Hand-over after the visit to a builder of large machine frames.

They need an overhead gantry robot over their finishing line. It either carries parts on its vertical axis or works on frames with a six-axis arm hung upside down. The hall roof can carry nothing.

**Work**
- Travel of at least 10.5 m along the line, 3.1 m across, and 2 m vertically with the arm fitted.
- Speeds of 1.2 m/s along and across, and 0.4 m/s vertically.
- 600 kg on the vertical axis's flange; 16 kg at the arm's wrist, with 1.65 m reach.
- The arm weighs 250 kg. Its foot has a 100 mm spigot and eight M16 holes at (±205, ±135) and (±135, ±205) mm.
- The load must stay up if power or air fails.

**Site**
- Floor space 16 x 7.5 m, clear height 9.5 m, total mass up to 13 t.
- Frames enter on trolleys from one long side, which needs an opening 8.5 m wide and 2.2 m high.
- Dry hall with grinding dust, two shifts a day.
- 400 V three-phase, 18 kW, and air at 6 bar.
- Fitters want fixed access to one side at the height of the long travel, to ISO 14122.
- A second robot may later share the long travel. Its supply lines should already be in place.

**For us**
- About ten machines a year, at a middle price: it must be solid, but nobody pays for show.
- We are a steel fabrication and machining shop. At this number no dies or patterns pay. We can't grind gear teeth, and nothing longer than 6.5 m fits our paint booth.

**Design reasoning**

**What hangs, and what moves**

I estimate the ram at 430 kg. With the arm, 600 kg and 16 kg all counted at once, 1,296 kg hangs on the vertical axis, or 12.7 kN. The carriage adds about 460 kg and the bridge 1,470 kg, so the long axis (X) moves 3,226 kg. With the carriage at one end of the bridge, one runway carries about 22 kN.

**Decisions**

1. **Columns leave one side open.** Evenly spaced columns would stand in the trolleys' way. The supply side has four columns, at 0, 3.5, 8.15 and 12.6 m. The open side has three, at 0, 2 and 12.6 m.
   - The price is a 10.6 m span. The runway is a 228.6 x 304.8 x 12.7 mm box in S355. 22 kN at mid-span gives 22 x 10.6 / 4 = 58 kN m, about 55 MPa. The beam's own weight and the bolted joints near the quarter points are not in this sum; they have to be worked out, fatigue included, before release.
   - By this sum sag decides, not strength: about 16 mm on plain supports. Knee braces meet the beam 1.3 m in from each column. If they hold fully, the span is 8.0 m and the sag about 7 mm.
   - Struts rake outward at 7.5°, which keeps the cell free and the width small.

2. **Two girders, with the ram between them.** A single girder with the ram at its side is lighter, but the ram's axis would stand at least 257 mm off the girder's. That is 12.7 x 0.257 = 3.3 kN m of constant twist. Between two girders the ram is 20 mm off centre. Each girder, 152.4 x 304.8 x 9.53 mm, sags about 1.1 mm under half the carriage's load.

3. **One runway guides, the other floats.** Rollers grip flat hardened rails from above and below. Only the supply side also has rollers on the rail's edges. Over 4.95 m, a 20 K change moves the runways 1.2 mm apart, and the other side can drift 3 mm.
   - A roller block carries 11 kN at rest. Braking at peak adds 866 kg x 2.6 m/s² x 3.3 m / 0.854 m x 0.87 = 7.6 kN, where 0.87 is the nearer runway's share. The load roller is rated at 40 kN.

4. **One X motor and a cross shaft.** Two motors would need electronic matching and could rack the bridge when one trips. One 6 kW servo with a 10:1 gearbox turns a pinion under each rack.
   - Rated force is 19.1 x 10 x 0.94 / 0.0424 = 4.2 kN, or 1.3 m/s².
   - If one pinion took the whole 8.5 kN peak, its 82.55 x 3.2 mm tube would wind up 0.25 mm at the rack.

5. **Cross axis (Y).** A 2 kW servo, an 8:1 planetary gearbox and a module 3 pinion give 1.5 kN, or 0.86 m/s² on 1,756 kg.

6. **A one-piece ram that carries its own rails and rack.** A telescope saves height but adds joints and play. The height allows a plain 254 x 177.8 x 7.94 mm tube, which rises to 8.1 m. Four profile-rail blocks, 770 mm apart vertically, stay on the carriage.

7. **Rack for the lift.** With 20 mm lead, a 50 mm screw would turn at 1,200 rpm. Over 3 m it whirls at about 1,350 rpm with both ends fixed, and 80% of that is the usual limit. A 40 mm lead would avoid this, but a rack shares its module and its way of oiling with the X axis.
   - A 6 kW servo at 32:1 gives 13.5 kN on a module 4 pinion, just over the load even without air. A cylinder of 100 mm bore with a 28 mm rod takes 7,238 mm² x 0.6 MPa = 4.3 kN off it.
   - Peak torque is 1,100 N m. One 12 x 8 x 63 key would bear about 360 MPa, so this gearbox has a splined shaft.
   - The motor brake holds 32 x 32 / 0.0424 = 24 kN at the rack. A 15 kN catcher also grips the cylinder rod when air or power fails.

8. **Arm low, floor near.** The bare ram could take the arm's elbow into the floor. The lower switch flag is set 440 mm early, which leaves about 150 mm under the elbow while the forearm is level. In other poses the controller keeps the arm off the floor.

9. **Dust and two shifts.** The X racks lie teeth down. Each roller block has a scraper and an oiled felt. Three lubricators feed racks, felts and ram blocks.

10. **Lines.** Energy chains carry servo cables, arm cables, signals and air. A second X chain, fully harnessed, lies parked with a covered connector for the second robot.

11. **Access.** A caged ladder leads to a 445 mm deck on the open side's runway. Its handrail is 1,107 mm above the deck, with a knee rail and a 100 mm toe plate.
   - The cage's hoops have 280 mm legs, which leave 657 mm between rungs and bars. Legs of 205 mm would leave 582 mm, and ISO 14122-4 asks for 650 mm.
   - Tools could slide off a bare landing, so 100 mm toe plates are welded to its floor on the three sides away from the ladder.

**Making ten a year**

- Columns, beams, girders, ram: hollow section, sawn, drilled, MAG-welded. Runways come in three sections, 5.7 m at most, joined by inside plates with bolts and dowels.
- Plates: mostly S235, laser-cut; decks and troughs also bent.
- Rail and rack seats: bright bar, ground after welding, because welding pulls them out of line.
- Roller blocks: milled from ductile iron bar, as no pattern pays.
- Pinions: 16MnCr5, hobbed and case-hardened; only the bores are ground.
- Flat rails: C45, induction hardened and ground.
- Bought: racks, rollers, profile rails, servos, gearboxes, couplings, chains, buffers, cylinder, arm.

**Assembly and service**

1. Level the sole plates, stand the columns, anchor them.
2. Join the runway sections, lift them on, fit rails and racks; add braces and ties.
3. Slide on the roller blocks, lower the bridge onto them, pin and screw it.
4. Hang the cross shaft. Ground shims set the backlash. Square the bridge, then clamp the outer couplings.
5. Fit end stops, carriage and Y drive, feed the ram up from below, then fit the Z drive. Jack screws set both drives into mesh.
6. Fit cylinder, arm, chains, walkway and switches.

Racks, rails and wipers unscrew singly. The lower and outer eccentric rollers are reset on the machine.

**Check against the brief**

- Travel between switches: met. 11.68 m, 3.48 m, and 2.26 m with the arm and its forearm level.
- Speed: met at 3,000 rpm, with 1.33, 1.25 and 0.42 m/s. The lift has only 4% in hand.
- 600 kg: met for drive force with air, 13.5 kN against 8.4 kN. Without air the catcher grips the rod, so the axis holds its load but can't lift. Stress in ram and carriage with an off-centre load has to be worked out before release, then tested.
- 16 kg and 1.65 m reach: met by the bought arm's rating. Its foot pattern fits the ram flange.
- Load held: met by sizing, 24 kN and 15 kN against 12.7 kN; to be proved on each machine.
- Opening: met. 9.85 m between sole plates, 2.43 m under the brace pads.
- Floor space and height: met as drawn. 14.4 x 6.5 m with the arm folded in, about 15.2 x 7.1 m with it stretched out, and 8.2 m over the ram's cables. Whether the walkway still fits the 7.5 m once it is moved out has to be checked.
- Mass: not shown. The estimate is 11.7 t against 13 t, but the wider deck, its guardrail and the gate come on top, so the pieces have to be summed again with them.
- Supply: **missed** with all axes at rated output. Rated outputs alone take all 18 kW, 14 kW of servos and about 4 kW for the arm, before losses and before peaks with several axes accelerating at once. So the controller staggers the axes and holds their joint draw, losses included, within 18 kW; the draw and the cycle time this costs are to be tested.
- Dust and two shifts: to be tested. The racks run open, and felts on the floating side can lose touch with the rail's edge: they press only 0.3 mm, and 20 K moves that side 1.2 mm. They need springs behind them, which the model lacks. The life of rollers, racks, pinions and gearboxes isn't shown; it has to be worked out from the buyer's daily cycles.
- ISO 14122: **missed.** The deck's handrail, the toe plates and the cage's depth follow it, but the ladder has no gate, and its cage starts 1.34 m above the floor instead of 2.2 to 3 m. Its stiles leave 699 mm between them instead of 400 to 600 mm. The landing's handrail is 1,080 mm high instead of 1,100 mm, with no knee rail toward the cell and a gap of 514 mm instead of 500 mm above the outer one, and the deck is narrow and open toward the bridge. Anyone going up needs the cell locked out and fall arrest. Before we release the machine for building, the deck must become wider and move out, with landing and ladder, far enough for a guardrail between it and the bridge, the ladder needs closer stiles, a self-closing gate and a cage that starts higher, and the landing a higher handrail with a knee rail toward the cell too, both knee rails at most 500 mm below it. The model still lacks these changes. The longer brackets, the added width on the floor and the gate's swing have to be worked out: with the stiles 600 mm apart, a single leaf would be about 590 mm long, and the landing is 440 mm deep.
- Second robot: lines in place. Two loaded bridges in the long span are not checked; their stress and sag must be calculated before a second one is offered.
- Shop limits: met. The longest welded piece, a runway section, is 5.7 m against 6.5 m. Unground pinion teeth are to be tested for noise and wear.
- Price: not costed.

The main weakness is sway. Fully down, the ram alone bends about 1.5 mm per kN along X, and I estimate another 1.1 mm from the carriage. Fine positioning needs soft ramps and settling time, and the long runway's sag adds to the height error. The brief names no accuracy, so we must ask the buyer what the work needs.

design.py (build123d, millimetres) builds the pieces and their assembly, and ends with product, the parts list, where each made piece names the folder of its shop programs. Its other words: bodies: what moves as one, the first standing still; joins: how the copies of a body hold; joints: a tree, each at 0 in the pose drawn; stops: copies that meet at the end of a range; couples: gears, screws, belts and cables; cables: drawn only; order: each copy with the way it comes from, and how far; show: about six seconds of the product at work; stands: false if it is held, hung or bolted down; mounted: what a wall, door or bench holds; yearly: how many are made in a year; spec: the ratings, loads, sizes and flows of such a product; drives: what moves each axis; tools: tool points with their payload; tolerances: datums, sizes and fits that matter, by piece. Part 1 of 6:

FILE: design.py
"""Overhead truss gantry robot: three rack-driven linear axes that carry an inverted six-axis arm."""
import math
from collections import defaultdict, namedtuple

from build123d import *


PX, NX, PY, NY, UP, DOWN = (1, 0, 0), (-1, 0, 0), (0, 1, 0), (0, -1, 0), (0, 0, 1), (0, 0, -1)
BOTH = (1, -1)
STANDING = (Align.CENTER, Align.CENTER, Align.MIN)
HANGING = (Align.CENTER, Align.CENTER, Align.MAX)

Stock = namedtuple("Stock", "kind w h wall r", defaults=(0, 0, 0))  # lies along x: w along y, h along z
Plate = namedtuple("Plate", "l w t")
Channel = namedtuple("Channel", "l w t r h0 h1")  # flanges run from height h0 to h1
Drilled = namedtuple("Drilled", "at along d depth tap tap_depth pitch ream sink", defaults=(0, 0, 0, 0, 0))
Track = namedtuple("Track", "lengths pitch m pin pin_in")  # butted rails or racks: their screws, and the dowel at each end of a length

PITCH = {3: 0.5, 4: 0.7, 6: 1, 8: 1.25, 10: 1.5, 12: 1.75, 14: 2, 16: 2, 20: 2.5, 24: 3}  # ISO 261
CLEAR = {3: 3.4, 4: 4.5, 6: 7, 8: 9, 10: 11, 12: 13.5, 14: 16, 16: 18, 20: 22, 24: 26}  # ISO 273
CAP_HEAD = {3: (5.5, 2.5), 4: (7, 3), 6: (10, 5), 8: (13, 6), 10: (16, 8), 12: (18, 10), 16: (24, 14)}  # ISO 4762: head, key
HEXAGON = {6: (10, 4, 5.2), 14: (21, 8.8, 12.8), 16: (24, 10, 14.8), 20: (30, 12.5, 18), 24: (36, 15, 21.5)}  # ISO 4017, 4032: flats, head, nut
FLANGE_HEAD = {8: (13, 8.1, 18, 1.2), 10: (15, 9.2, 22.3, 1.5), 12: (16, 11.5, 26.6, 1.8)}  # DIN 6921: flats, head, flange, its rim
DOWEL_L, DOWEL_DEEP = {8: 40, 12: 50, 20: 40}, 11  # their holes are reamed together once the pieces are aligned
DOWEL_PROUD = 12  # at most, as the roller blocks pass over them
RELIEF = {10: 14, 12: 16}  # in the tube's wall under each screw of a flat rail, for the tap and the screw's tip


def sin(a):
    return math.sin(math.radians(a))


def cos(a):
    return math.cos(math.radians(a))


def tan(a):
    return math.tan(math.radians(a))


def pm(*values):
    return [s * v for v in values for s in BOTH]


def grid(xs, ys, zs=0):
    xs, ys, zs = (v if isinstance(v, (list, tuple)) else [v] for v in (xs, ys, zs))
    return [(x, y, z) for x in xs for y in ys for z in zs]


def row(count, pitch, middle=0):
    return [middle + (k - (count - 1) / 2) * pitch for k in range(count)]


def holes(points, d, depth, along=UP):
    return [Drilled(p, along, d, depth + 1) for p in points]


def sunk(drilled):
    return [h._replace(sink=(h.tap or h.d) + 2 * EDGE_BREAK) for h in drilled]


def deburred(points, d, depth, along=UP):
    return sunk(holes(points, d, depth, along))


def clear(points, m, depth, along=UP):
    return holes(points, CLEAR[m], depth, along)


def reamed(points, d, depth, along=UP):
    return [Drilled(p, along, d - (0.2 if d <= 13 else 0.5), depth + 4, ream=d) for p in points]


def tapped(points, m, depth, along=UP, blind=False, pitch=None):
    pitch = pitch or PITCH[m]
    thread = depth if blind else depth + 2 * pitch
    return [Drilled(p, along, round(m - pitch, 1), thread + (3 * pitch if blind else 1.5 * pitch), m, thread, pitch) for p in points]


def mouths(drilled, back=0):
    """The points on the holes' axes that lie so far before their mouths."""
    return [tuple(Vector(h.at) - Vector(h.along) * back) for h in drilled]


# ---------------------------------------------------------------- sizes
T2, T5, T6, T10, T13, T19, T25 = 1.9, 4.76, 6.35, 9.53, 12.7, 19.05, 25.4  # stock plate
VENT = 8  # in every closed hollow
EDGE_BREAK = 0.4  # on the open cut edges of plates and tubes that are too large to tumble
SEAT_CUT = 1  # milled off the straightened weldments where roller blocks and drives are seated

# columns; in a column's own frame +y points away from the cell
LENGTH, SPAN = 12600, 4950
COLUMNS = {1: (0, 3500, 8150, LENGTH), -1: (0, 2000, LENGTH)}  # chain side, walkway side
BRACES = {1: ((1,), BOTH, BOTH, (-1,)), -1: ((), (1,), (-1,))}  # the ways along x that each column is braced
FEEDS = dict(zip((-1, 1), COLUMNS[1][1:3]))  # the columns that the working and the parked chain's cables rise in
SOLE, BASE, BASE_Y = Plate(750, 1100, T25), Plate(570, 900, T25), 155
STUDS, STUD_HOLE, STUD_WASHER = grid(pm(245), row(5, 200)), 30, (25, 44, 4)
STUD_L, STUD_DEEP = 330, 210  # bonded into the foundation, which is drilled through both plates once the frame stands true
LEVELLERS, LEVELLER_L = grid(pm(330), pm(500)), 40  # jack screws that level each sole plate before it is grouted
COLUMN, COLUMN_L = Stock("box", 292.1, 292.1, T6, 19), 3975  # walls of all tubes
COLUMN_Z, COLUMN_R = SOLE.t + BASE.t, COLUMN.w / 2
HAND_HOLE, HAND_HOLE_AT = 80, COLUMN_L - 200
COLUMN_HOLES = deburred(grid(HAND_HOLE_AT, 0, -COLUMN_R), HAND_HOLE, COLUMN.wall)
GUSSET, SNIPE = Plate(130, 90, T13), 12
FOOT_GUSSET_X = 115
STRUT, STRUT_L, STRUT_LEAN = Stock("box", 88.9, 88.9, T5, 10), 2300, 7.5
STRUT_TIP = Channel(460, STRUT.w, T5, 5, STRUT.h, STRUT.h - 460 * tan(STRUT_LEAN))  # a blunt tip of its own
END_CAP, MID_CAP = Plate(460, 500, T19), Plate(1000, 500, T19)
CAP_BOLTS = {END_CAP: grid(row(3, 105), pm(205)), MID_CAP: grid(pm(120, 350), pm(205))}
SADDLE_GUSSETS = {END_CAP: pm(170), MID_CAP: row(3, 460)}
FLANGE, PAD = Plate(240, 200, T13), Plate(240, 200, T19)  # the bolted joint of braces and ties
FLANGE_BOLTS = grid(pm(92), pm(72))
COLUMN_PAD = PAD._replace(w=280)  # takes a brace's thrust into the column's side walls
BRACE, BRACE_L, BRACE_RISE = Stock("box", 76.2, 76.2, T5, 10), 1850, 53
TIE, TIE_L, TIE_Z = Stock("box", 127, 127, T5, 10), 5180, 2495

# runways; a runway's own frame lies under its middle, +y away from the cell
RUNWAY_Z = COLUMN_Z + COLUMN_L + 2 * END_CAP.t
BEAM, BEAM_HALF, BEAM_RAKE = Stock("box", 228.6, 304.8, T13, 25), 6700, 35
BEAM_END = BEAM_HALF - BEAM.h / 2 * tan(BEAM_RAKE)
SPLICES = (-3500, 1000)  # three sections, bolted and dowelled on site near the quarter points of the long span
SECTIONS = {"left": (-BEAM_END, SPLICES[0]), "middle": SPLICES, "right": (SPLICES[1], BEAM_END)}
SPLICE, SPLICE_Y, SPLICE_BOLTS, SPLICE_PINS = Plate(400, 125, T25), -25, grid(pm(45, 105, 165), pm(35)), grid(pm(75), 0)
BEAM_HOLE_X, BEAM_HOLE_Z = (-3770, -1450, 400, 5080), 160
BEAM_LID = Plate(360, 218, T6)
STATION_PITCH = 910
STATIONS = row(15, STATION_PITCH)  # walkway and trough brackets
BRACKET, BRACKET_Z, BRACKET_PLATE = Stock("box", 50.8, 50.8, 3.2, 6.4), 147, Plate(130, 80, T13)
BRACKET_ARM, BRACKET_SCREWS = BRACKET._replace(wall=T6, r=10), grid(pm(46), 0)
X_RAILS, X_RACKS = Track([2160] * 6, 270, 12, 12, 45), Track([2000] * 3 + [1000] + [2000] * 3, 125, 12, 12, 33)
X_SEAT, RACK_SEAT = Stock("rect", 60.325, 15.4), Stock("rect", 50.8, 15.4)
X_SEAT_Y, X_SEAT_HALF, X_RAIL_EDGE, X_RACK_Z = 84, sum(X_RACKS.lengths) / 2, 140, 220
STOP_BASE, STOP_PLATE, STOP_TOP_W, STOP_RIB, STOP_RIB_Y = Plate(140, 220, T19), Plate(260, 220, T19), 130, Plate(230, 115, T13), 50
STOP_SCREWS = grid(row(3, 35, 75), pm(77))
SHOCK_D, SHOCK_Z, SHOCK_FLANGE, SHOCK_NOSE, SHOCK_TAIL = 63, 180, Plate(100, 100, 16), 150, 180
SHOCK_SCREWS = grid(pm(35), pm(35))

# flat rails and roller blocks; a block's origin is on the rail's outer top edge
Roller = namedtuple("Roller", "d width stud stud_l thread_l kn grams seat throw seat_l", defaults=(0, 0))  # seat: its bore H7; throw: of an eccentric collar
NUKR62, NUKR47 = Roller(62, 28, 24, 49.5, 25, 40, 800, 24), Roller(47, 24, 20, 40.5, 21, 28, 380, 20)
NUKRE47, NUKRE35 = Roller(47, 24, 20, 40.5, 21, 28, 400, 24, 1, 18), Roller(35, 18, 16, 32.5, 17, 15, 180, 20, 1, 12)
STUD_PITCH, SOCKET_ROOM = 1.5, {16: 36, 20: 44}
Guide = namedtuple("Guide", "rail screw_in load small half high inner outer wall notch cheek side_x m screws")
X_GUIDE = Guide(Stock("rect", 88, 24.5), 68, NUKR62, NUKRE47, 100, 66, -140, 55, 28, 42, 35, 70, 12, grid(pm(58), [-72, -17]) + grid(pm(85), -45))
Y_GUIDE = Guide(Stock("rect", 69, 18.2), 45, NUKR47, NUKRE35, 80, 51, -110, 46, 22, 35, 28, 56, 10, grid(pm(47), [-56, -16]) + grid(pm(68), -36))
ROLLER_COLLAR, CHEEK_GAP, CUTTER_R = 1, 3, 10  # lower and side rollers are turned against the rail, then locked by their nuts
GROOVE_W, GROOVE_H = 24, 15  # passes over the rail's screw heads
PIN_D, PIN_L, PIN_DEEP = 20, 24, 5  # locating bore 20 H8
WIPER_Y, WIPER_Z, WIPER_SCREWS, WIPER_OIL = (-30, 10), (-16, 34), grid([-22, -4], 12), (-13, 26, 0)  # on each block's leading end
FELT_T, FELT_PRESS, SCRAPER_GAP, FITTING_L = 8, 0.3, 0.5, 16
FLOATING_GAP = CHEEK_GAP + SCRAPER_GAP  # a block without side rollers drifts across its rail, and its scraper stands clear of the rail's side

# racks and pinions
Gearing = namedtuple("Gearing", "module rack screw_in width hub length bore key")
Key = namedtuple("Key", "w h l shaft hub")  # DIN 6885 A, with the depths in shaft and hub
KEY_12, KEY_10 = Key(12, 8, 63, 5, 3.3), Key(10, 8, 50, 5, 3.3)
M4 = Gearing(4, Stock("rect", 39, 39), 12, 40, 64, 72, 40, KEY_12)
M3 = Gearing(3, Stock("rect", 29, 29), 9, 30, 50, 58, 32, KEY_10)
HOIST, SPLINES, SPLINE_D, SPLINE_W = M4._replace(bore=42, key=None), 8, 46, 8  # ISO 14 8 x 42 x 46, centred on the bore
TEETH, FOAM_TEETH, PRESSURE_ANGLE, BACKLASH = 20, 17, 20, 0.2
HELIX = math.degrees(math.acos(0.3 * math.pi))  # 19 deg 31' 42": the pitch along the rack is a third of ten modules
PINION_GAP, WASHER_D, WASHER_T, SHAFT_SHORT = 3, 50, 10, 0.5
SHAFT_PLAY, SUNK_HEAD = 0.01, 26.88  # ISO 10642 M12
JOURNAL_D, SHAFT_END_TAP = M4.bore - SHAFT_PLAY, tapped(grid(0, 0), 12, 24, blind=True)
FOAM_W, FOAM_BORE, FOAM_APART, AXLE_STUD = 24, 12, 115, 12

# bridge; its frame lies amid the girders, on top of the truck plates
BRIDGE_X = 445
X_RAIL_TOP = RUNWAY_Z + BEAM.h + X_SEAT.h + X_GUIDE.rail.h
TRUCK, TRUCK_OUT, TRUCK_NOTCH, TRUCK_BLOCK_X = Plate(1080, 545, T19 - SEAT_CUT), 245, (290, 135), 427
BRIDGE_Z = X_RAIL_TOP + X_GUIDE.high + TRUCK.t
GIRDER, GIRDER_L, GIRDER_X = Stock("box", 152.4, 304.8, T10, 19), 5410, 250
GIRDER_IN, GIRDER_OUT = GIRDER_X - GIRDER.w / 2, GIRDER_X + GIRDER.w / 2
LIFT_HOLE, LIFT_HOLE_Y = 40, pm(930, 2090)
GIRDER_LID, LID_GLAND_Z = Plate(294, 142, T6), 215
CABLES_IN, CABLES_OUT = (GIRDER_IN, 2645, 120), (GIRDER_OUT, 1500, 165)  # the carriage's cables run inside the rear girder
CROSS_Y = 2456
TRUCK_RIB, TRUCK_RIB_Y, STRIKER = Plate(250, TRUCK.l / 2 - T19 - GIRDER_OUT, T13), (0, 210), Plate(130, 90, T19)
BUMPER, BUMPER_Y, BUMPER_Z, BUMPER_TIP = Channel(520, 110, T5, 5, 90, 50), 2180, 258, Plate(76, 120, T13)
BUFFER_L, Y_BUFFER_L, BUFFER_STUD = 70, 80, 12  # a buffer is as wide as it is long
Y_STOP, Y_STOP_Z, Y_BUFFER_X, Y_STRIKER = Plate(235, 230, T19), 180, 72, Plate(230, 60, T19)
POST, POST_L, POST_X, POST_Y = Stock("box", 152.4, 76.2, T6, 10), 245, -268, (2600, -2450)
POST_LID = Plate(146, 70, T6)
LUBRICATOR, LUBRICATOR_SCREWS, LUBRICATOR_Z = Plate(170, 110, 90), grid(pm(75), 0), 135
LUBRICATOR_OUTLETS, LUBRICATOR_PLUG = grid([-52, -30], row(5, 12, 14), LUBRICATOR.t), (-40, -32, LUBRICATOR.t)
GUARD, GUARD_X, GUARD_Z, GUARD_SCREW_X, GUARD_WINDOW = Plate(590, 236, T6), 195, -112, row(3, 240), (180, 150)
Y_RAILS, Y_RACKS = Track([2340] * 2, 130, 10, 8, 25), Track([2000, 2000, 500], 125, 8, 8, 35)
Y_SEAT, Y_SEAT_X, Y_RACK_SEAT, Y_RACK_SEAT_X = Stock("rect", 47.625, 12.25), 52, Stock("rect", 31.75, 12.25), 45
Y_RAIL_EDGE, Y_RAIL_TOP = GIRDER_X + Y_SEAT_X + Y_GUIDE.screw_in, GIRDER.h + Y_SEAT.h + Y_GUIDE.rail.h

# drives
Servo = namedtuple("Servo", "flange pilot circle m lug length shaft shaft_l newton_metres")
BIG_SERVO, SMALL_SERVO = Servo(180, 114.3, 200, 12, 18, 310, 35, 79, 19.1), Servo(130, 110, 145, 8, 12, 220, 22, 55, 6.4)
PLUG_BACK, PLUG_L = 35, 32
X_RATIO, Y_RATIO, Z_RATIO, EFFICIENCY, OVERLOAD = 10, 8, 32, 0.94, 2
GEARBOX_PEAK = {"X": 700, "Y": 200, "Z": 1100}  # N m
CUBE, ADAPTER_T, ADAPTER_Z, WHEEL_D, OUTPUT_D = 190, 24, 198, 130, 50  # the bevel gearboxes
CUBE_FOOT, CUBE_FOOT_SCREWS = Plate(260, CUBE, 18), grid(CUBE / 2, pm(113), pm(70))
CUBE_PILOT, CUBE_FACE_SCREWS = 130, grid(pm(75), -CUBE / 2, pm(75))
PLANET_D, PLANET_H, PLANET_FLANGE, PLANET_PILOT, PLANET_SCREWS = 120, 150, Plate(170, 170, 18), 110, grid(pm(72), pm(72))
CARRIER_D, CARRIER_Z, HUB_WALL, HUB_SUNK = 90, 40, 14, 8
HANGER, HANGER_L, HANGER_DROP = Stock("box", 304.8, 76.2, T13, 25), 520, 110
SHAFT_X = -GIRDER_OUT - HANGER.h - CUBE / 2
UCF, UCF_BOLTS, UCF_H = Plate(130, 130, 16), grid(pm(51), pm(51)), 51.2  # UCF208
BEARING_PLATE_X, BEARING_PLATE_DROP, BEARING_PLATE_SCREWS = (-80, 370), 75, (-20, 60, 140, 350)  # screwed up on both sides of the front girder
MESH_SHIM = Plate(410, 30, 4)  # ground on assembly to set an X pinion's backlash
COUPLING_D, COUPLING_WEB, JOURNAL_L, COUPLING_GAP = 100, 10, 72, 10
CLAMP_SCREWS, CLAMP_FROM = grid(33, 18, [42, 65]), 28  # the outer couplings are clamped with the bridge square and both pinions in mesh
LINE_TUBE, STUB_L, STUB_SPIGOT = Stock("tube", 82.55, wall=3.2), 40, 25

# carriage; its frame lies on top of the plate, amid the girders and at the ram's y
CARRIAGE_Y, CARRIAGE, CARRIAGE_MID, CARRIAGE_BLOCK_Y = -790, Plate(700, 1020, T25), -85, 330
CARRIAGE_Z = BRIDGE_Z + Y_RAIL_TOP + Y_GUIDE.high - SEAT_CUT + CARRIAGE.t
SEAT_ROOM, MESH_BACK = 4, 10  # round what stands in a milled seat; how far a drive draws back out of mesh
TOWER, TOWER_X, TOWER_TOP, TOWER_PAD = Plate(930, 290, T25), -160, 345, Plate(286, 120, 5.9)
TOWER_RIB, TOWER_CAP, TOWER_CAP_X = Plate(300, 115, T13), Plate(52, 170, T13), -144
# Between the girders the tower plate, a web, two cheeks and an end wall close a box round the ram
KEEL_Y, KEEL_END_Z, KEEL_FOOT_Y, WEB_X, WEB_Z, CHEEK_Z = (-435, 245), -230, -170, 152, -400, -575
CHEEK_Y, PINION_NOTCH = (213, -(TOWER.w + T13) / 2), (-95, -315, -135)
TOE_BAR, TOE_BAR_L, TOE_BAR_X = Stock("rect", 25.4, 38.1), 480, -275  # under the ribs' toes
Z_RAIL_Y, Z_BLOCK_Z = 90, (265, -505)
PROFILE_W, PROFILE_H, PROFILE_WAIST, PROFILE_PITCH, PROFILE_SINK, Z_RAIL_L = 34, 29, 25, 80, 12, 3800  # profile rail 35
BLOCK_H, BLOCK_TAP = 48, 18
BLOCK_SCREWS, BLOCK_OIL = grid(pm(31), pm(41), BLOCK_H), (69.1, 0, 39)
RAM_WINDOW_X, RACK_WINDOW, DRIVE_WINDOW, DRIVE_WINDOW_OFF = 145, (-62, 10, 202), (206, 102), (5, 52)
MESH_PLATE, MESH_PLATE_Y, MESH_SCREWS, Y_DRIVE_Y, MESH_SLOT = Plate(240, 240, T13), 30, grid(pm(102), [-30, 125]), -480, 4
Z_FOOT, Z_WALL, Z_RIB, Z_RIB_X = Plate(304, 200, T19 - SEAT_CUT), Plate(265, 240, T25), Plate(200, 150, T13), 106
Z_FOOT_SCREWS, Z_PINION_X, Z_PINION_Z, Z_WALL_IN = grid(pm(129), [60, 175]), 35, 130, 8
LUG, LUG_GAP, JACK_Z, JACK_L, Z_JACK_Y = Plate(40, 24, T19), 18, 7.5, 40, (235, 345)  # jack screws set the Y and Z drives' backlash and keep them in mesh
CYLINDER_AT, CYLINDER_D, CYLINDER_BORE, CYLINDER_CAP, CYLINDER_ENDS = (30, -220), 110, 100, 60, (-295, 2765)
CYLINDER_FLANGE, CYLINDER_SCREWS, ROD_D, ROD_L = Plate(180, 110, 20), grid(pm(77), pm(28)), 28, 3520
CYLINDER_PORT, ROD_THREAD = (0, -CYLINDER_D / 2, CYLINDER_ENDS[0] + CYLINDER_CAP / 2), 24
CATCHER_D, CATCHER_L, VALVE, VALVE_Z = 82, 169, Plate(15, 40, 70), -380  # grips the rod when air or power fails
AIR_D, AIR_BORE, AIR_DROP_Y = 18, 15, -370  # 3 l/s at full speed loses 0.35 bar in the tube
PANEL, PANEL_X, PANEL_Y = Plate(450, 280, T10), 180, -160

# ram; its frame lies on its axis, at the tool face
RAM, RAM_L, RAM_Z = Stock("box", 254, 177.8, 7.94, 16), 4090, 3050
Z_SEAT, Z_SHOULDER = Stock("rect", 31.75, 12.25), Stock("rect", 9.1, 19.05)  # one rail lies against the shoulder; the other is set parallel to it
Z_BLOCK_X = TOWER_X + TOWER.t + TOWER_PAD.t + BLOCK_H
RAM_X = Z_BLOCK_X + Z_SEAT.h + RAM.h / 2
TOOL_FLANGE, TOOL_PILOT, TOOL_DOWEL = Plate(480, 480, 25), 100, (205, 0, 0)
TOOL_SCREWS = grid(pm(205), pm(135)) + grid(pm(135), pm(205))
TOOL_DRAINS = grid(pm(55), pm(90))  # they also hold the plate while its pilot is milled
RAM_GUSSET_X, RAM_GUSSET_Y = 62, 80
RAM_CAP, RAM_TOP, RAM_TOP_SCREWS, RAM_HOLE = Plate(170, 246, T25), Plate(400, 250, T25), grid(pm(55), pm(90)), 70
RAM_HOLE_AT, RAM_HAND_HOLE_AT, RAM_CABLE_AT = row(8, 465, 2080), 430, 250
Z_RAIL_Z, Z_RACK_Z, Z_RACKS, SHELF, SHELF_Z = 305, 2520, X_RACKS._replace(lengths=[3000]), Plate(115, 222, T19), 285
Z_BUFFER_X, Z_BUFFER_Y = TOWER_X + TOWER.t / 2 - RAM_X, 42
Z_ARM, Z_ARM_X, Z_ARM_LAP = Stock("box", 38.1, 38.1, 3.2, 6.4), 175, 120
Z_DRIVER, Z_DRIVER_OFF = Plate(180, 110, T10), (32, 35)

ARM_FOOT, A1_Z, A2_X, A2_Z, LOWER_ARM, ELBOW_RISE, A4_X, FOREARM, WRIST = Plate(460, 460, 25), 220, 100, 600, 680, 130, 330, 860, 100
ARM_SIDE, ARM_GAP, LINK_T, SHOULDER_D, ELBOW_D, WRIST_D, WRIST_W = 125, 1, 130, 290, 210, 120, 76
ARM_BOX, ARM_BOX_X, ARM_BOX_Z, ARM_PLUG_L = Plate(280, 170, 100), -340, 110, 30
ARM_PLUG, ARM_DATA_PLUG = grid(ARM_BOX_X - ARM_PLUG_L, [15, 80], 125)
ArmMotor = namedtuple("ArmMotor", "w length flange corner")
A1_SERVO, A2_SERVO = ArmMotor(140, 235, 150, 30), ArmMotor(190, 190, 250, 110)
A1_MOTOR, A2_MOTOR, WRIST_SCREWS = (-190, 0, 150), (A2_X, 90, A2_Z - A1_Z), grid(pm(25 * sin(45)), pm(25 * sin(45)))
# the castings' sections: place along the link, both edges one way, both edges the other way, and fullness (2 is an ellipse)
TURRET_ROWS = [(30, -172, 176, -172, 172, 2), (100, -150, 226, -145, 156, 2.4), (170, -108, 262, -122, 128, 2.9), (240, -72, 274, -116, 90, 3.4),
               (310, -48, 262, -114, 76, 3.6), (380, -32, 232, -112, 72, 3.6)]
LOWER_ROWS = [(0, -118, 118, -242, -138, 3.5), (136, -108, 110, -248, -132, 4), (272, -98, 98, -252, -132, 4), (408, -92, 80, -252, -136, 4),
              (544, -88, 68, -248, -140, 4), (680, -84, 86, -242, -138, 3.5)]
ELBOW_ROWS = [(-50, -84, 186, 10, 214, 3.6), (22, -90, 188, -20, 224, 3.4), (94, -92, 174, -8, 230, 3.2), (166, -92, 138, 22, 230, 2.8),
              (238, -90, 104, 37, 225, 2.4), (310, -88, 88, 42, 218, 2)]
COVER_ROWS = [(-95, -64, 160, 42, 190, 3.6), (-81, -77, 177, 25, 203, 3.6), (-67, -83, 185, 14, 211, 3.6), (-53, -86, 188, 8, 216, 3.6)]
FOREARM_ROWS = [(30, -80, 80, -80, 80, 2), (130, -73, 73, -73, 73, 2), (230, -65, 65, -65, 65, 2), (330, -70, 70, -62, 62, 2.4),
                (430, -80, 80, -62, 62, 3.4), (530, -78, 78, -54, 54, 4)]

Chain = namedtuple("Chain", "w h r fixed moving")  # outer width and height, bend radius, the two straight runs
# Each bends at 7.5 diameters of its thickest cable, or more. The X chains are steel, and carry their upper run, 6.1 m at most, without supports
X_CHAIN, SPARE_CHAIN, Y_CHAIN, Z_CHAIN = Chain(160, 64, 150, 5930, 225), Chain(160, 64, 150, 5510, 110), Chain(160, 50, 135, 1820, 500), Chain(100, 44, 100, 820, 3230)
LINK, BAND, CROSSBAR, TONGUE, CHAIN_END = 90, 13, 6, (50, 4), (60, 8)
CHAIN_OUT = 245  # from the beam's side to the middle of the trough
TROUGH = Channel(2 * STATION_PITCH - 2, 200, T2, 2, 35, 35)
TROUGH_OVER = 200  # past the first and the last bracket
END_TROUGH = TROUGH._replace(l=TROUGH.l + TROUGH_OVER)
TROUGH_SLOT_X, TROUGH_SLOT, Y_TROUGH_Y = 160, (150, 134), 80
X_ANCHOR, Y_ANCHOR, SPARE_ANCHOR = TROUGH_ANCHORS = (-320, -55, 640)
TRAY_SCREW_X, TRAY_SCREW_Y = 11, 89
TROUGH_ARM_L = 340
X_DRIVER, Y_DRIVER_W, Y_DRIVER_SCREWS = Plate(190, 60, T10), 60, grid([265, 325], 385)
# The second X chain is harnessed for a second bridge; until that is fitted, its end bracket and connector are screwed to a shelf inside its loop
PARK_W, PARK_KNEE, PARK_EDGE, PARK_BACK = 50, 90, 4, 45
DOCK, DOCK_GAP, DOCK_COVER, DOCK_DEEP = Plate(60, SPARE_CHAIN.w, SPARE_CHAIN.h + CHAIN_END[1]), 2, 14, 16

# walkway
DECK, DECK_OUT = Channel(TROUGH.l, 445, T5, 5, 45, 45), 238
TOE_PLATE_RISE = 60  # the deck's outer flange stands so much above the inner one, as a toe plate to EN ISO 14122-3
# two cross members close the deck's far end; the truck's guard runs out over the angle's flat leg
END_ANGLE, END_ANGLE_L = Stock("angle", 76.2, 38.1, T5), 424  # butt-welded to the deck on the last bracket, which puts both beyond the buffers' stroke
END_TUBE, END_TUBE_L, END_TUBE_IN, END_TUBE_Z, END_TUBE_PLATE = Stock("box", 44.45, 44.45, 3.2, 6.4), 530, 200, 130, Plate(110, 56, T6)
END_STAY, END_STAY_TOP, END_STAY_Y = Plate(85, 140, T6), 30, 195
DECK_ARM_L, RAIL_OUT, RAIL_FOOT, RAIL_GAP = 560, 515, Plate(150, 100, T13), 48
PIPE, TOP_PIPE, KNEE_PIPE, SLEEVE = Stock("tube", 28.575, wall=7.94), Stock("tube", 28.575, wall=3), Stock("tube", 19.05, wall=2), Stock("tube", 25.4, wall=3)
RAIL_H, KNEE_H = 1085, 580
RAIL_TAP, COPE, PIPE_HOLE = 26, 3, 25.5
RAIL_LINK, RAIL_LINK_H = Plate(160, 35, T5), (220, 660)
END_RAIL_L, END_RAIL_IN, END_RAIL_R = 360, 40, 80  # hand and knee rail return across the far end, above the truck
END_KNEE_FROM, END_RAIL_FROM = KNEE_PIPE.w / 2 - COPE, TOP_PIPE.w / 2 - COPE
PLUG_HEAD, PLUG_SHANK = 5, 14  # the black caps in open tube ends

# ladder; its frame lies on the floor amid the stiles
LADDER_AT, LADDER_W, STILE_L, LADDER_FOOT = (-620, -2820), 750, 4960, Plate(150, 150, T10)
LADDER_ANCHORS = grid(pm(52), 0)
RUNG, RUNG_Z = Stock("round", 25.4), [300 * k for k in range(1, 13)]
HOOP, HOOP_LEG, HOOP_Z, HOOP_PITCH, HOOPS = Stock("rect", 6.35, 38.1), 280, 1360, 510, 8  # the legs leave over 650 between rungs and bars
STRAP, STRAP_ANGLES, STRAP_BACK = Stock("rect", 44.45, 6.35), (-60, 0, 60), 110
LANDING_Z, LANDING_L, LANDING_NOTCH, LANDING_STUB_L, LANDING_GAP = 3885, 440, 235, 76, 2
STEP_Z, LANDING_EAR, LADDER_GUSSET = 4085, 90, Plate(170, 160, T6)
LANDING_KNEE_H = 510
BEARER, BEARER_L, BEARER_X = Stock("box", 63.5, 63.5, 7.94, 14), 610, 25

# electrics
SWITCH_D, SWITCH_L, SWITCH_PLUG, SWITCH_GAP, SWITCH_NUT = 18, 120, 10, 4, 5
SIGNAL_D, LEAD_D, HOSE_D, ARM_CABLE_D, DATA_D = 12, 5, 4, 13, 10
# An axis's two switches pass over the same flags: the first one covered enforces 250 mm/s, both together stop the axis short of its buffers
FLAG, Z_FLAG, FLAG_LANE, FLAG_SLOT, FLAG_SLOT_AT, OVERTRAVEL = Plate(600, 44, T13), Plate(200, 44, T13), 11, 30, (45, -12), 30
Z_FLAG_STEPS = 4  # the lower limit is set four holes early, which keeps this arm off the floor
X_SWITCH_Z, X_SWITCH_X, Y_SWITCH_X, Y_SWITCH_Y, Z_SWITCH_Z = 235, pm(250), 208, (100, -400), (60, 160)
BOX, BOX_WALL, BOX_EARS, BOX_LID_SCREWS = Plate(240, 150, 70), 3, grid(pm(130), 0), grid(pm(111), pm(66))
GLAND_X, GLAND_Z, GLAND_L = row(8, 25), 42, 24
WALL_GLAND, WALL_GLAND_H, WALL_GLAND_THREAD, EARTH_AT = 32, 31, 8, 420  # EN 62444 M32 x 1.5
BRIDGE_BOX_Z, CARRIAGE_BOX_AT = 95, (-75, 60)
BOARD, BOARD_SCREWS, BOARD_Z = Plate(190, 100, 1.6), grid(row(3, 89), pm(44)), 12
CHANNEL_Y, TRUNK_IN, TRUNK_OUT, EAR_T = 28, (82, -5), (-82, -20.24), 6
SOCKET_PLATE, SOCKET_AT, SOCKET_HOLE, SOCKET_THREAD, BUNDLE_R = Plate(230, 230, T6), 600, 34, 12, 22
SOCKET_SCREWS, SOCKET_RING, ARM_SOCKET, ARM_SOCKET_HOLE = grid(pm(95), pm(95)), 64, 36, 60
Line = namedtuple("Line", "d lane spot socket")  # its place across the chains, and in a round bundle
SPOTS = [(cos(60 * k), sin(60 * k)) for k in range(6)]
LINES = {"X": Line(17, -55, SPOTS[1], "Servo socket"), "signal": Line(SIGNAL_D, -39, SPOTS[2], "Signal socket"), "air": Line(AIR_D, -22, SPOTS[3], "Air inlet"),
         "Y": Line(13, -4, SPOTS[4], "Servo socket"), "Z": Line(17, 13, SPOTS[5], "Servo socket"), "arm": Line(ARM_CABLE_D, 30, (0, 0.3), None),
         "wrist": Line(ARM_CABLE_D, 45, (0, -0.3), None), "data": Line(DATA_D, 58, SPOTS[0], "Arm data socket")}  # the arm's two motor cables share the middle socket
SOCKETS = [(SOCKET_RING * u, SOCKET_RING * v, 0) for u, v in SPOTS]
ENTRY, ENTRY_SCREWS = Plate(84, 110, 16), grid(0, pm(45))  # split plates over holes that pass the arm's connectors
ENTRY_WAYS = {"arm": (-17, 8, 0), "wrist": (0, 8, 0), "data": (16, 8, 0), "lead": (0, -15, 0)}
STOP_BOX, STOP_BOX_AT, STOP_BOX_SCREWS, STOP_TRAVEL = Plate(68, 68, 53), 1300, [(27, 20, 0), (-27, -20, 0)], 5
ROPE_SWITCH, ROPE_SWITCH_SCREWS, ROPE_SWITCH_HOLE, ROPE_D, EYE_H = Plate(130, 44, 44), grid(0, pm(15)), 12, 3, 20  # a pull rope along the walkway
ROPE_Z = RUNWAY_Z + BRACKET_Z + BRACKET.h / 2 + RAIL_FOOT.t + RAIL_LINK_H[1]


# ---------------------------------------------------------------- sizes that follow
def pitch_radius(g, teeth=TEETH):
    return g.module * teeth / 2 / cos(HELIX)


def screw_drop(g):
    """From a rack's pitch line back to its screws."""
    return g.rack.h - g.module - g.screw_in


def along(length, pitch):
    return row(round(length / pitch), pitch, length / 2)


def side_rollers(g):
    return [(g.side_x, y, ROLLER_COLLAR) for y in (g.small.d / 2, -g.rail.w - g.small.d / 2)]


def cheek_rollers(g):
    return [(0, CHEEK_GAP, z) for z in (g.load.d / 2, -g.rail.h - g.small.d / 2)]


def block_pin(g):
    return (-g.side_x, -g.rail.w - g.small.d / 2, 0)


def block_bottom(g):
    return -g.rail.h - g.small.d


def block_seat(g, places, t):
    """The holes of a plate that lies on roller blocks."""
    return [h for at in places for h in clear([tuple((at * Pos(p)).position) for p in g.screws], g.m, t) + reamed([tuple((at * Pos(block_pin(g))).position)], PIN_D, t)]


def outer_nuts(g, places):
    """Where a socket passes the plate to reset the outer side rollers."""
    return [p for at in places for p in moved(at * Pos(g.small.throw, 0, -ROLLER_COLLAR), side_rollers(g)[:1])]


def servo_screws(s, z=0):
    return grid(pm(s.circle / 2 * sin(45)), pm(s.circle / 2 * sin(45)), z)


def tray_screws(y=0, z=0):
    return [(s * TRAY_SCREW_X, y + s * TRAY_SCREW_Y, z) for s in BOTH]


def tray_holes(c, over=0):
    return holes([(c.l / 2 + x + dx, y, 0) for x in row(3, STATION_PITCH) for dx, y, _ in tray_screws() if -c.l / 2 < x + dx < c.l / 2 + over], CLEAR[6], c.t)


def arm_holes(middle):
    return tapped([(middle + y, -x, BRACKET.h / 2) for x, y, _ in tray_screws()], 6, BRACKET_ARM.wall, DOWN)


def beam_holes(start, end):
    def within(points):
        return [(x - start, y, z - BEAM.h / 2) for x, y, z in points if section_at(x) == section_at((start + end) / 2)]

    brackets = grid([x + dx for x in STATIONS for dx, _, _ in BRACKET_SCREWS], BEAM.w / 2, BRACKET_Z)
    stops = [(s * (BEAM_HALF - STOP_BASE.l + x), y, BEAM.h) for s in BOTH for x, y, _ in STOP_SCREWS]
    drilled = tapped(within(brackets), 12, BEAM.wall, NY) + tapped(within(stops), 12, BEAM.wall, DOWN) + tapped(within(flag_screws(FLAG, X_FLAGS)), 8, BEAM.wall, NY)
    drilled += holes(within(grid(track_screws(X_RAILS), X_RAIL_EDGE - X_GUIDE.screw_in, BEAM.h)), RELIEF[X_RAILS.m], BEAM.wall, DOWN)
    for z, way in ((0, UP), (BEAM.h, DOWN)):
        bolts, pins = (within([p for x in SPLICES for p in moved(Pos(x, SPLICE_Y, z), points)]) for points in (SPLICE_BOLTS, SPLICE_PINS))
        drilled += clear(bolts, 20, BEAM.wall, way) + reamed(pins, PIN_D, BEAM.wall, way)
    return drilled + deburred(within(grid(BEAM_HOLE_X, -BEAM.w / 2, BEAM_HOLE_Z)), LIFT_HOLE, BEAM.wall, PY)


def section_at(x):
    return list(SECTIONS)[sum(x > joint for joint in SPLICES)]


def seat_span(name):
    return max(SECTIONS[name][0], -X_SEAT_HALF), min(SECTIONS[name][1], X_SEAT_HALF)


def on(origin, x=PX, z=UP):
    return Plane(origin, x_dir=x, z_dir=z).location


def flag_middles(flag, ends, switches):
    """At each end of the travel, the trailing switch reaches its flag before the buffer is touched."""
    return [end + trailing + s * (flag.l / 2 - OVERTRAVEL) for s, end, trailing in zip((-1, 1), sorted(ends), sorted(switches, reverse=True))]


def flag_slots(flag, z=0):
    return grid(pm(flag.l / 2 - FLAG_SLOT_AT[0]), FLAG_SLOT_AT[1] - FLAG_LANE, z)


def flag_screws(flag, places, z=0):
    return [p for at in places for p in moved(at, flag_slots(flag, z))]


def chain_screws(c):
    return pm(c.w / 4)


def gland_holes(points, depth, along=UP):
    return tapped(points, WALL_GLAND, depth, along, pitch=1.5)


def starts(t):
    """Where each length of a track begins, from the track's middle."""
    return [sum(t.lengths[:k]) - sum(t.lengths) / 2 for k in range(len(t.lengths))]


def fixings(t, length):
    """The places of one length's screws, and of its dowels."""
    return along(length, t.pitch), [t.pin_in, length - t.pin_in]


def track_screws(t):
    """The places of all its screws, from the track's middle."""
    return [start + x for start, length in zip(starts(t), t.lengths) for x in along(length, t.pitch)]


def girder_reliefs(side):
    return holes(grid([GIRDER_L / 2 + y for y in track_screws(Y_RAILS)], side * Y_SEAT_X, GIRDER.h / 2), RELIEF[Y_RAILS.m], GIRDER.wall, DOWN)


def seat_holes(t, top, thick, y=0, span=None):
    low, high = span or row(2, sum(t.lengths))
    screws, pins = ([start + x - low for start, length in zip(starts(t), t.lengths) for x in fixings(t, length)[k] if low < start + x < high] for k in (0, 1))
    return tapped(grid(screws, y, top), t.m, thick, DOWN) + reamed(grid(pins, y, top), t.pin, thick, DOWN)


def rail_line(g):
    return g.rail.w / 2 - g.screw_in, g.rail.h / 2


def rail_holes(g, t):
    screws, pins = (grid(xs, *rail_line(g)) for xs in fixings(t, t.lengths[0]))
    return clear(screws, t.m, g.rail.h, DOWN) + reamed(pins, t.pin, g.rail.h, DOWN)


def rack_line(g):
    return g.rack.w / 2, -screw_drop(g)


def wiper_holes(g):
    return [h for s in BOTH for h in tapped([(s * g.half, y, z) for y, z, _ in WIPER_SCREWS], 6, 10, (-s, 0, 0), blind=True)]


def entry_holes(at, depth, way=UP):
    return holes(moved(at, grid(0, 0)), RAM_HOLE, depth, way) + tapped(moved(at, ENTRY_SCREWS), 6, depth, way)


SHAFT_Z = RUNWAY_Z + X_RACK_Z - pitch_radius(M4) - BRIDGE_Z
X_CABLE_Y, X_CABLE_Z = 300, SHAFT_Z + ADAPTER_Z + BIG_SERVO.length - PLUG_BACK
X_PINION_Y = SPAN / 2 - BEAM.w / 2 - RACK_SEAT.h - PINION_GAP
BEARING_PLATE_Y = X_PINION_Y - M4.length - UCF_H - T25 / 2
BEARING_PLATE_TOP = -TRUCK.t - MESH_SHIM.t - SHAFT_Z
PINION_SHAFT_L = M4.length - SHAFT_SHORT + 2 * UCF_H + T25 + JOURNAL_L
X_OUTPUT_HALF = CUBE / 2 + COUPLING_GAP + JOURNAL_L
LINE_START = X_OUTPUT_HALF + COUPLING_WEB + JOURNAL_L + STUB_L
LINE_L = X_PINION_Y - SHAFT_SHORT - PINION_SHAFT_L - COUPLING_WEB - JOURNAL_L - STUB_L - LINE_START
Y_PITCH_X = -GIRDER_X + Y_RACK_SEAT_X + screw_drop(M3)
Y_DRIVE_X = Y_PITCH_X + pitch_radius(M3)
Y_OUTPUT_L = CARRIAGE_Z + MESH_PLATE.t - SEAT_CUT - (BRIDGE_Z + GIRDER.h + Y_RACK_SEAT.h + 1)  # from the gearbox's flange to the pinion's far face
Z_PITCH_X = Z_PINION_X - pitch_radius(M4)
Z_PINION_Y = RAM.w / 2 + RACK_SEAT.h + PINION_GAP
Z_WALL_Y = Z_PINION_Y + M4.length + PINION_GAP
Z_OUTPUT_L = Z_WALL_Y + Z_WALL.t + CUBE / 2 - Z_PINION_Y
AXLE_L = {M4: Z_WALL_Y - Z_PINION_Y - (M4.width + FOAM_W) / 2, M3: Y_OUTPUT_L - MESH_PLATE.t - (M3.width + FOAM_W) / 2}
AXLE_POST, AXLE_POST_L = Stock("hex", 25.4), UCF_H - PINION_GAP
Z_ANCHOR = Plate(100, 110, T10)
Z_CHAIN_AT, Z_CHAIN_TOP = (95, -312), -CARRIAGE.t - Z_ANCHOR.w  # the fixed run, on the carriage
Z_MOVING_Y = Z_CHAIN_AT[1] - 2 * Z_CHAIN.r
Z_DRIVER_Y = Z_MOVING_Y - Z_CHAIN.h / 2 - CHAIN_END[1]
Z_ARM_L = -Z_DRIVER_Y - RAM_TOP.w / 2 + Z_ARM_LAP
Z_DRIVER_Z = CARRIAGE_Z + Z_CHAIN_TOP - Z_CHAIN.fixed + Z_CHAIN.moving - CHAIN_END[0] / 2 - RAM_Z
Y_BEND_Y = Y_TROUGH_Y + STATION_PITCH - Y_ANCHOR - TONGUE[0] / 2 - Y_CHAIN.fixed
Y_END_AT = (GIRDER_OUT + CHAIN_OUT - BRACKET_PLATE.t, Y_BEND_Y + Y_CHAIN.moving - CHAIN_END[0] / 2 - CARRIAGE_Y)
Y_TROUGH_Z = CARRIAGE_Z - CHAIN_END[1] - Y_CHAIN.h - 2 * Y_CHAIN.r - TROUGH.t
Y_BRACKETS, Y_BRACKET_Z = row(5, STATION_PITCH, Y_TROUGH_Y), Y_TROUGH_Z - BRIDGE_Z - BRACKET.h / 2
RAIL_HALF = STATION_PITCH - RAIL_GAP
SPARE_BEND_X = SPARE_ANCHOR + TONGUE[0] / 2 + SPARE_CHAIN.fixed
PARK_X = SPARE_BEND_X - SPARE_CHAIN.moving + CHAIN_END[0] / 2 - STATIONS[-1]  # the parked end bracket's back, from the middle of the last trough arm
PARK_Z = BRACKET.h / 2 + TROUGH.t + 2 * SPARE_CHAIN.r - CHAIN_END[1]
DOCK_X = -(CHAIN_END[0] + DOCK.l) / 2 - DOCK_GAP
PARK_ENDS = (DOCK_X - DOCK.l / 2, CHAIN_END[0] / 2)
MID_POST_L, KNEE_L = RAIL_H - PIPE.w / 2 + COPE, RAIL_HALF - PIPE.w + 2 * COPE
STRAP_L, SILL_L, LANDING_SIDE_L = (HOOPS - 1) * HOOP_PITCH + HOOP.h, LADDER_W - BRACKET.w, LANDING_L - BRACKET.w
RUNG_L, LANDING_POST_L = LADDER_W + BRACKET.w, LADDER_FOOT.t + STILE_L - LANDING_Z + BRACKET.h
BEARER_AT = (BEARER_X - LADDER_AT[0], -SPAN / 2 - COLUMN_R - PAD.t - FLANGE.t - LADDER_AT[1])  # its root, in the ladder's frame
OUTRIGGER_Y, OUTRIGGER_L = (LANDING_L - LADDER_W / 2, -LADDER_W / 2), round(BEARER_AT[0] - BEARER.w / 2 - LANDING_GAP - LANDING_L - BRACKET.w / 2)
STEP_POST_L = STEP_Z + BRACKET.h / 2 - LANDING_Z - T5 + PLUG_HEAD
LANDING_TOE, LANDING_BACK_TOE = Plate(LANDING_SIDE_L - 2 * LANDING_GAP, 100, T5), Plate(LADDER_W - 2 * T5 - LANDING_GAP, 100, T5)  # the back one stands between the others

X_HALF_STROKE = BEAM_HALF - STOP_BASE.l - SHOCK_NOSE - TRUCK.l / 2
Y_HALF_STROKE = CROSS_Y - GIRDER.w / 2 - Y_STOP.t - Y_BUFFER_L - CARRIAGE.w / 2
RAM_TOP_Z = TOOL_FLANGE.t + RAM_L + RAM_CAP.t
X_RANGE = [LENGTH / 2 - BRIDGE_X - s * X_HALF_STROKE for s in BOTH]
Y_RANGE = [-CARRIAGE_Y - CARRIAGE_MID - s * Y_HALF_STROKE for s in BOTH]
Z_RANGE = [CARRIAGE_Z + TOWER_TOP + TOWER_CAP.t - (RAM_Z + RAM_TOP_Z - BUFFER_L), CARRIAGE_Z + TOWER_TOP - TOWER.l - TOWER_CAP.t - (RAM_Z + SHELF_Z + BUFFER_L)]

# a flag's origin lies in the switches' lane; the frames are those of the walkway side runway, the bridge and the ram
X_FLAGS = [on((-x, BEAM.w / 2, X_SWITCH_Z), PX, PY) for x in flag_middles(FLAG, pm(X_HALF_STROKE), [GUARD_X + x for x in X_SWITCH_X])]
Y_FLAGS = [on((Y_SWITCH_X, CARRIAGE_Y + y, GIRDER.h), PY) for y in flag_middles(FLAG, Y_RANGE, Y_SWITCH_Y)]
Z_FLAG_ENDS = [on((RAM.h / 2, 0, z), UP, PX) for z in flag_middles(Z_FLAG, [CARRIAGE_Z - RAM_Z - end for end in Z_RANGE], Z_SWITCH_Z)]
Z_FLAG_SETTINGS = [Z_FLAG_ENDS[1] * Pos(-k * (Z_FLAG.l - 2 * FLAG_SLOT_AT[0]), 0) for k in range(Z_FLAG_STEPS + 1)]
Z_FLAGS = [Z_FLAG_ENDS[0], Z_FLAG_SETTINGS[-1]]


def truck_blocks(side):
    return [Pos(x, side * X_RAIL_EDGE) * Rot(0, 0, 90 - 90 * side) for x in pm(TRUCK_BLOCK_X)]


def truck_holes(side):
    hung = grid([SHAFT_X + x for x in BEARING_PLATE_SCREWS], side * (BEARING_PLATE_Y - SPAN / 2))
    return block_seat(X_GUIDE, truck_blocks(side), TRUCK.t) + clear(hung, 12, TRUCK.t)


CARRIAGE_BLOCKS = [Pos(s * Y_RAIL_EDGE, CARRIAGE_MID + y) * Rot(0, 0, -90 * s) for s in (-1, 1) for y in pm(CARRIAGE_BLOCK_Y)]
# The carriage plate's milled seats, each open to an edge: the side that it lies on, and its extents in x and y
CARRIAGE_SEATS = [(-1, sorted((s * (Y_RAIL_EDGE + Y_GUIDE.inner - SEAT_ROOM), s * (CARRIAGE.l / 2 + 2 * CUTTER_R))), row(2, 2 * (Y_GUIDE.half + SEAT_ROOM), CARRIAGE_MID + y))
                  for s in BOTH for y in pm(CARRIAGE_BLOCK_Y)]

CARRIAGE_SEATS += [(1, (x - foot.l / 2 - MESH_SLOT / 2 - SEAT_ROOM, x + foot.l / 2 + MESH_BACK + SEAT_ROOM), sorted((y - s * SEAT_ROOM, CARRIAGE_MID + s * (CARRIAGE.w / 2 + 2 * CUTTER_R))))
                   for s, foot, x, y in ((-1, MESH_PLATE, Y_DRIVE_X, Y_DRIVE_Y + MESH_PLATE_Y + MESH_PLATE.w / 2), (1, Z_FOOT, Z_PINION_X, Z_WALL_Y - Z_WALL_IN))]
GUARD_TAPS = tapped(grid([GUARD_X + x for x in GUARD_SCREW_X], -TRUCK_OUT, TRUCK.t / 2), 8, 14, PY, blind=True)
Y_SWITCHES = grid(Y_SWITCH_X, Y_SWITCH_Y)
AIR_GLAND, CARRIAGE_ENTRY = (CYLINDER_AT[0], AIR_DROP_Y, 0), Pos(100, -335)
CARRIAGE_LUBRICATOR = Pos(-205, 325) * Rot(0, 0, 90)


def moved(at, points):
    return [tuple((at * Pos(p)).position) for p in points]


def rod_foot():
    return (CYLINDER_AT[0] - RAM_X, CYLINDER_AT[1], 0)


LIFT_HOLES = [h for s in BOTH for h in deburred(grid([GIRDER_L / 2 + y for y in LIFT_HOLE_Y], s * GIRDER.w / 2), LIFT_HOLE, GIRDER.wall, (0, -s, 0))]
RAM_TUBE, REAR_GIRDER = on((0, 0, TOOL_FLANGE.t), UP, NX), on((GIRDER_X, -GIRDER_L / 2, GIRDER.h / 2), PY)
RAM_ENTRY = on((0, RAM.w / 2, TOOL_FLANGE.t + RAM_CABLE_AT), PX, PY)
Z_FLAG_TAPS = flag_screws(Z_FLAG, Z_FLAGS) + flag_screws(Z_FLAG, Z_FLAG_SETTINGS[:-1])[::2]
PAD_SCREWS = [(y + dy, dz, 0) for y in pm(Z_RAIL_Y) for dz, dy, _ in BLOCK_SCREWS]
ROPE_SWITCH_AT = ROPE_Z - LANDING_Z + BRACKET.h

# The round holes of each piece, in its own coordinates.
HOLES = {
    "sole_plate": holes(STUDS, STUD_HOLE, SOLE.t) + tapped(LEVELLERS, 20, SOLE.t),
    "base_plate": holes(STUDS, STUD_HOLE, BASE.t),
    "column": COLUMN_HOLES,
    "feed_column": COLUMN_HOLES + holes(grid(HAND_HOLE_AT, 0, COLUMN_R), HAND_HOLE, COLUMN.wall, DOWN)
    + holes([(SOCKET_AT + x, COLUMN_R, y) for x, y, _ in SOCKETS], SOCKET_HOLE, COLUMN.wall, NY) + holes(grid(STOP_BOX_AT, COLUMN_R), 20, COLUMN.wall, NY)
    + holes(grid(SOCKET_AT, COLUMN_R), ARM_SOCKET_HOLE, COLUMN.wall, NY)
    + tapped([(SOCKET_AT + x, COLUMN_R, -y) for x, y, _ in SOCKET_SCREWS] + grid(EARTH_AT, COLUMN_R), 6, COLUMN.wall, NY)
    + tapped([(STOP_BOX_AT + x, COLUMN_R, -y) for x, y, _ in STOP_BOX_SCREWS], 4, COLUMN.wall, NY),
    "end_cap": tapped(CAP_BOLTS[END_CAP], 16, END_CAP.t),
    "mid_cap": tapped(CAP_BOLTS[MID_CAP], 16, MID_CAP.t),
    "end_saddle": clear(CAP_BOLTS[END_CAP], 16, END_CAP.t),
    "mid_saddle": clear(CAP_BOLTS[MID_CAP], 16, MID_CAP.t),
    "bolt_pad": tapped(FLANGE_BOLTS, 16, PAD.t),
    "column_pad": tapped(FLANGE_BOLTS, 16, COLUMN_PAD.t),
    "flange_plate": clear(FLANGE_BOLTS, 16, FLANGE.t) + holes(grid(0, 0), 2 * VENT, FLANGE.t),
    "tie_lid": holes(grid(0, 0), VENT, T6),
    "beam_lid": holes(grid(0, 0), VENT, T6),
    "post_lid": holes(grid(0, 0), VENT, T6),
    "girder_lid": gland_holes(grid(LID_GLAND_Z - GIRDER.h / 2, 0), T6),
    **{f"runway_{name}_beam": beam_holes(*ends) for name, ends in SECTIONS.items()},
    **{f"{name}_rail_seat": seat_holes(X_RAILS, X_SEAT.h / 2, X_SEAT.h, X_RAIL_EDGE - X_GUIDE.screw_in - X_SEAT_Y, seat_span(name)) for name in SECTIONS},
    **{f"{name}_rack_seat": seat_holes(X_RACKS, RACK_SEAT.h / 2, RACK_SEAT.h, 0, seat_span(name)) for name in SECTIONS},
    "splice_plate": tapped(SPLICE_BOLTS, 20, SPLICE.t) + reamed(SPLICE_PINS, PIN_D, SPLICE.t),
    "y_seat": seat_holes(Y_RAILS, Y_SEAT.h / 2, Y_SEAT.h),
    "y_rack_seat": seat_holes(Y_RACKS, Y_RACK_SEAT.h / 2, Y_RACK_SEAT.h),
    "z_rail_seat": tapped(grid(along(Z_RAIL_L, PROFILE_PITCH), 0, Z_SEAT.h / 2), 8, Z_SEAT.h, DOWN),
    "z_rack_seat": seat_holes(Z_RACKS, RACK_SEAT.h / 2, RACK_SEAT.h),
    "x_rail": rail_holes(X_GUIDE, X_RAILS),
    "y_rail": rail_holes(Y_GUIDE, Y_RAILS),
    "x_roller_block": wiper_holes(X_GUIDE),
    "y_roller_block": wiper_holes(Y_GUIDE),
    **dict.fromkeys(("scraper", "floating_scraper"), clear(WIPER_SCREWS, 6, T5) + tapped([WIPER_OIL], 6, T5)),
    "stop_base": clear(STOP_SCREWS, 12, STOP_BASE.t),
    "stop_plate": holes(grid(SHOCK_Z, 0), SHOCK_D + 2, STOP_PLATE.t) + tapped(moved(Pos(SHOCK_Z, 0), SHOCK_SCREWS), 10, STOP_PLATE.t),
    "bracket_plate": clear(BRACKET_SCREWS, 12, BRACKET_PLATE.t),
    "trough_arm": arm_holes(CHAIN_OUT - BRACKET_PLATE.t),
    "walkway_arm": arm_holes(DECK_OUT - BRACKET_PLATE.t) + holes(grid(RAIL_OUT - BRACKET_PLATE.t, 0, -BRACKET.h / 2), PIPE_HOLE, BRACKET.h),
    "chain_trough": tray_holes(TROUGH) + clear(grid([TROUGH.l / 2 + x for x in TROUGH_ANCHORS], chain_screws(X_CHAIN)), 6, TROUGH.t),
    "end_trough": tray_holes(TROUGH, TROUGH_OVER),
    "parking_shelf": clear(grid([0, DOCK_X], chain_screws(SPARE_CHAIN)), 6, T10),
    "walkway_deck": tray_holes(DECK),
    "end_rail": [h for z, pipe in ((KNEE_H, KNEE_PIPE), (RAIL_H, TOP_PIPE)) for h in holes(grid(0, -KNEE_PIPE.w / 2, z), pipe.w, KNEE_PIPE.w, PY)],
    "handrail_foot": clear(grid(row(3, RAIL_GAP), 0), 16, RAIL_FOOT.t),
    "handrail_post": tapped(grid(0, 0), 16, RAIL_TAP, PX, blind=True) + holes(grid(RAIL_H, PIPE.w / 2), PIPE.w, PIPE.w, NY),
    "handrail_end_post": tapped(grid(0, 0), 16, RAIL_TAP, PX, blind=True) + tapped(grid(RAIL_LINK_H, PIPE.w / 2), 6, PIPE.w, NY),
    "handrail_link": clear(grid(pm(RAIL_GAP), 0), 6, RAIL_LINK.t) + tapped(grid(0, 0), 6, RAIL_LINK.t),
    "knee_rail": holes(grid([COPE - PIPE.w / 2, KNEE_L - COPE + PIPE.w / 2], 0, -KNEE_PIPE.w / 2), PIPE.w, KNEE_PIPE.w),
    "ladder_foot": clear(LADDER_ANCHORS, 12, LADDER_FOOT.t),
    "ladder_stile": holes(grid([z - LADDER_FOOT.t for z in RUNG_Z], -BRACKET.w / 2), PIPE_HOLE, BRACKET.w, PY),
    "landing_cross_tube": holes(grid(SILL_L / 2, 0, -BRACKET.h / 2), VENT, BRACKET.wall),
    "landing_side_tube": holes(grid(LANDING_SIDE_L / 2, 0, -BRACKET.h / 2), VENT, BRACKET.wall),
    "line_shaft_tube": holes(grid(LINE_L / 2, 0, -LINE_TUBE.w / 2), VENT / 2, LINE_TUBE.wall),
    "landing_plate": clear(grid(BEARER_AT[0], OUTRIGGER_Y), 8, T5),
    "landing_knee_rail": holes(grid(LANDING_SIDE_L / 2, 0, -KNEE_PIPE.w / 2), VENT / 2, KNEE_PIPE.wall),
    "landing_bearer": tapped(grid([BEARER_AT[1] - y for y in OUTRIGGER_Y], 0, BEARER.h / 2), 8, BEARER.wall, DOWN),
    "landing_post": tapped(grid([ROPE_SWITCH_AT + y for _, y, _ in ROPE_SWITCH_SCREWS], -BRACKET.w / 2), 4, BRACKET.wall, PY)
    + holes(grid(ROPE_SWITCH_AT, -BRACKET.w / 2), ROPE_SWITCH_HOLE, BRACKET.wall, PY),
    "guide_truck_plate": truck_holes(1) + holes(outer_nuts(X_GUIDE, truck_blocks(1)), SOCKET_ROOM[X_GUIDE.small.stud], TRUCK.t),
    "floating_truck_plate": truck_holes(-1) + GUARD_TAPS,
    "front_girder": LIFT_HOLES + girder_reliefs(1) + gland_holes(grid(GIRDER_L / 2 + X_CABLE_Y, GIRDER.w / 2, X_CABLE_Z - GIRDER.h / 2), GIRDER.wall, NY),
    "rear_girder": LIFT_HOLES + girder_reliefs(-1) + tapped(moved(REAR_GIRDER.inverse(), flag_screws(FLAG, Y_FLAGS)), 8, GIRDER.wall, DOWN)
    + [h for p, way in ((CABLES_IN, NY), (CABLES_OUT, PY)) for h in deburred(moved(REAR_GIRDER.inverse(), [p]), HAND_HOLE, GIRDER.wall, way)],
    "cross_member": tapped([(GIRDER_IN + x, GIRDER.w / 2, BRIDGE_BOX_Z - GIRDER.h / 2) for x, _, _ in BOX_EARS], 6, GIRDER.wall, NY),
    "bumper_tip": tapped(grid(0, 0), 12, BUMPER_TIP.t),
    "y_stop_plate": tapped(grid(CARRIAGE_Z - Y_BUFFER_L / 2 - BRIDGE_Z - Y_STOP_Z - Y_STOP.l / 2, pm(Y_BUFFER_X)), 12, Y_STOP.t),
    "lubricator_post": tapped(moved(Pos(LUBRICATOR_Z, 0, POST.h / 2), LUBRICATOR_SCREWS), 6, POST.wall, DOWN),
    "gearbox_hanger": tapped([(HANGER_DROP + z, y, HANGER.h / 2) for _, y, z in CUBE_FOOT_SCREWS], 10, HANGER.wall, DOWN),
    "truck_guard": clear(grid(GUARD_SCREW_X, -TRUCK.t / 2 - GUARD_Z), 8, GUARD.t)
    + tapped(grid(X_SWITCH_X, RUNWAY_Z + X_SWITCH_Z - BRIDGE_Z - GUARD_Z), SWITCH_D, GUARD.t, pitch=1),
    "bearing_plate": clear(UCF_BOLTS, 14, T25) + holes(grid(0, 0), 56, T25) + clear(grid(FOAM_APART, pitch_radius(M4) - pitch_radius(M4, FOAM_TEETH)), 10, T25)
    + tapped(grid(BEARING_PLATE_SCREWS, BEARING_PLATE_TOP, T25 / 2), 12, 28, NY, blind=True),
    "axle_post": tapped(grid(0, 0), 10, 20, PX, blind=True) + tapped(grid(AXLE_POST_L, 0), 10, 20, NX, blind=True),
    "mesh_shim": clear(grid(BEARING_PLATE_SCREWS, 0), 12, MESH_SHIM.t),
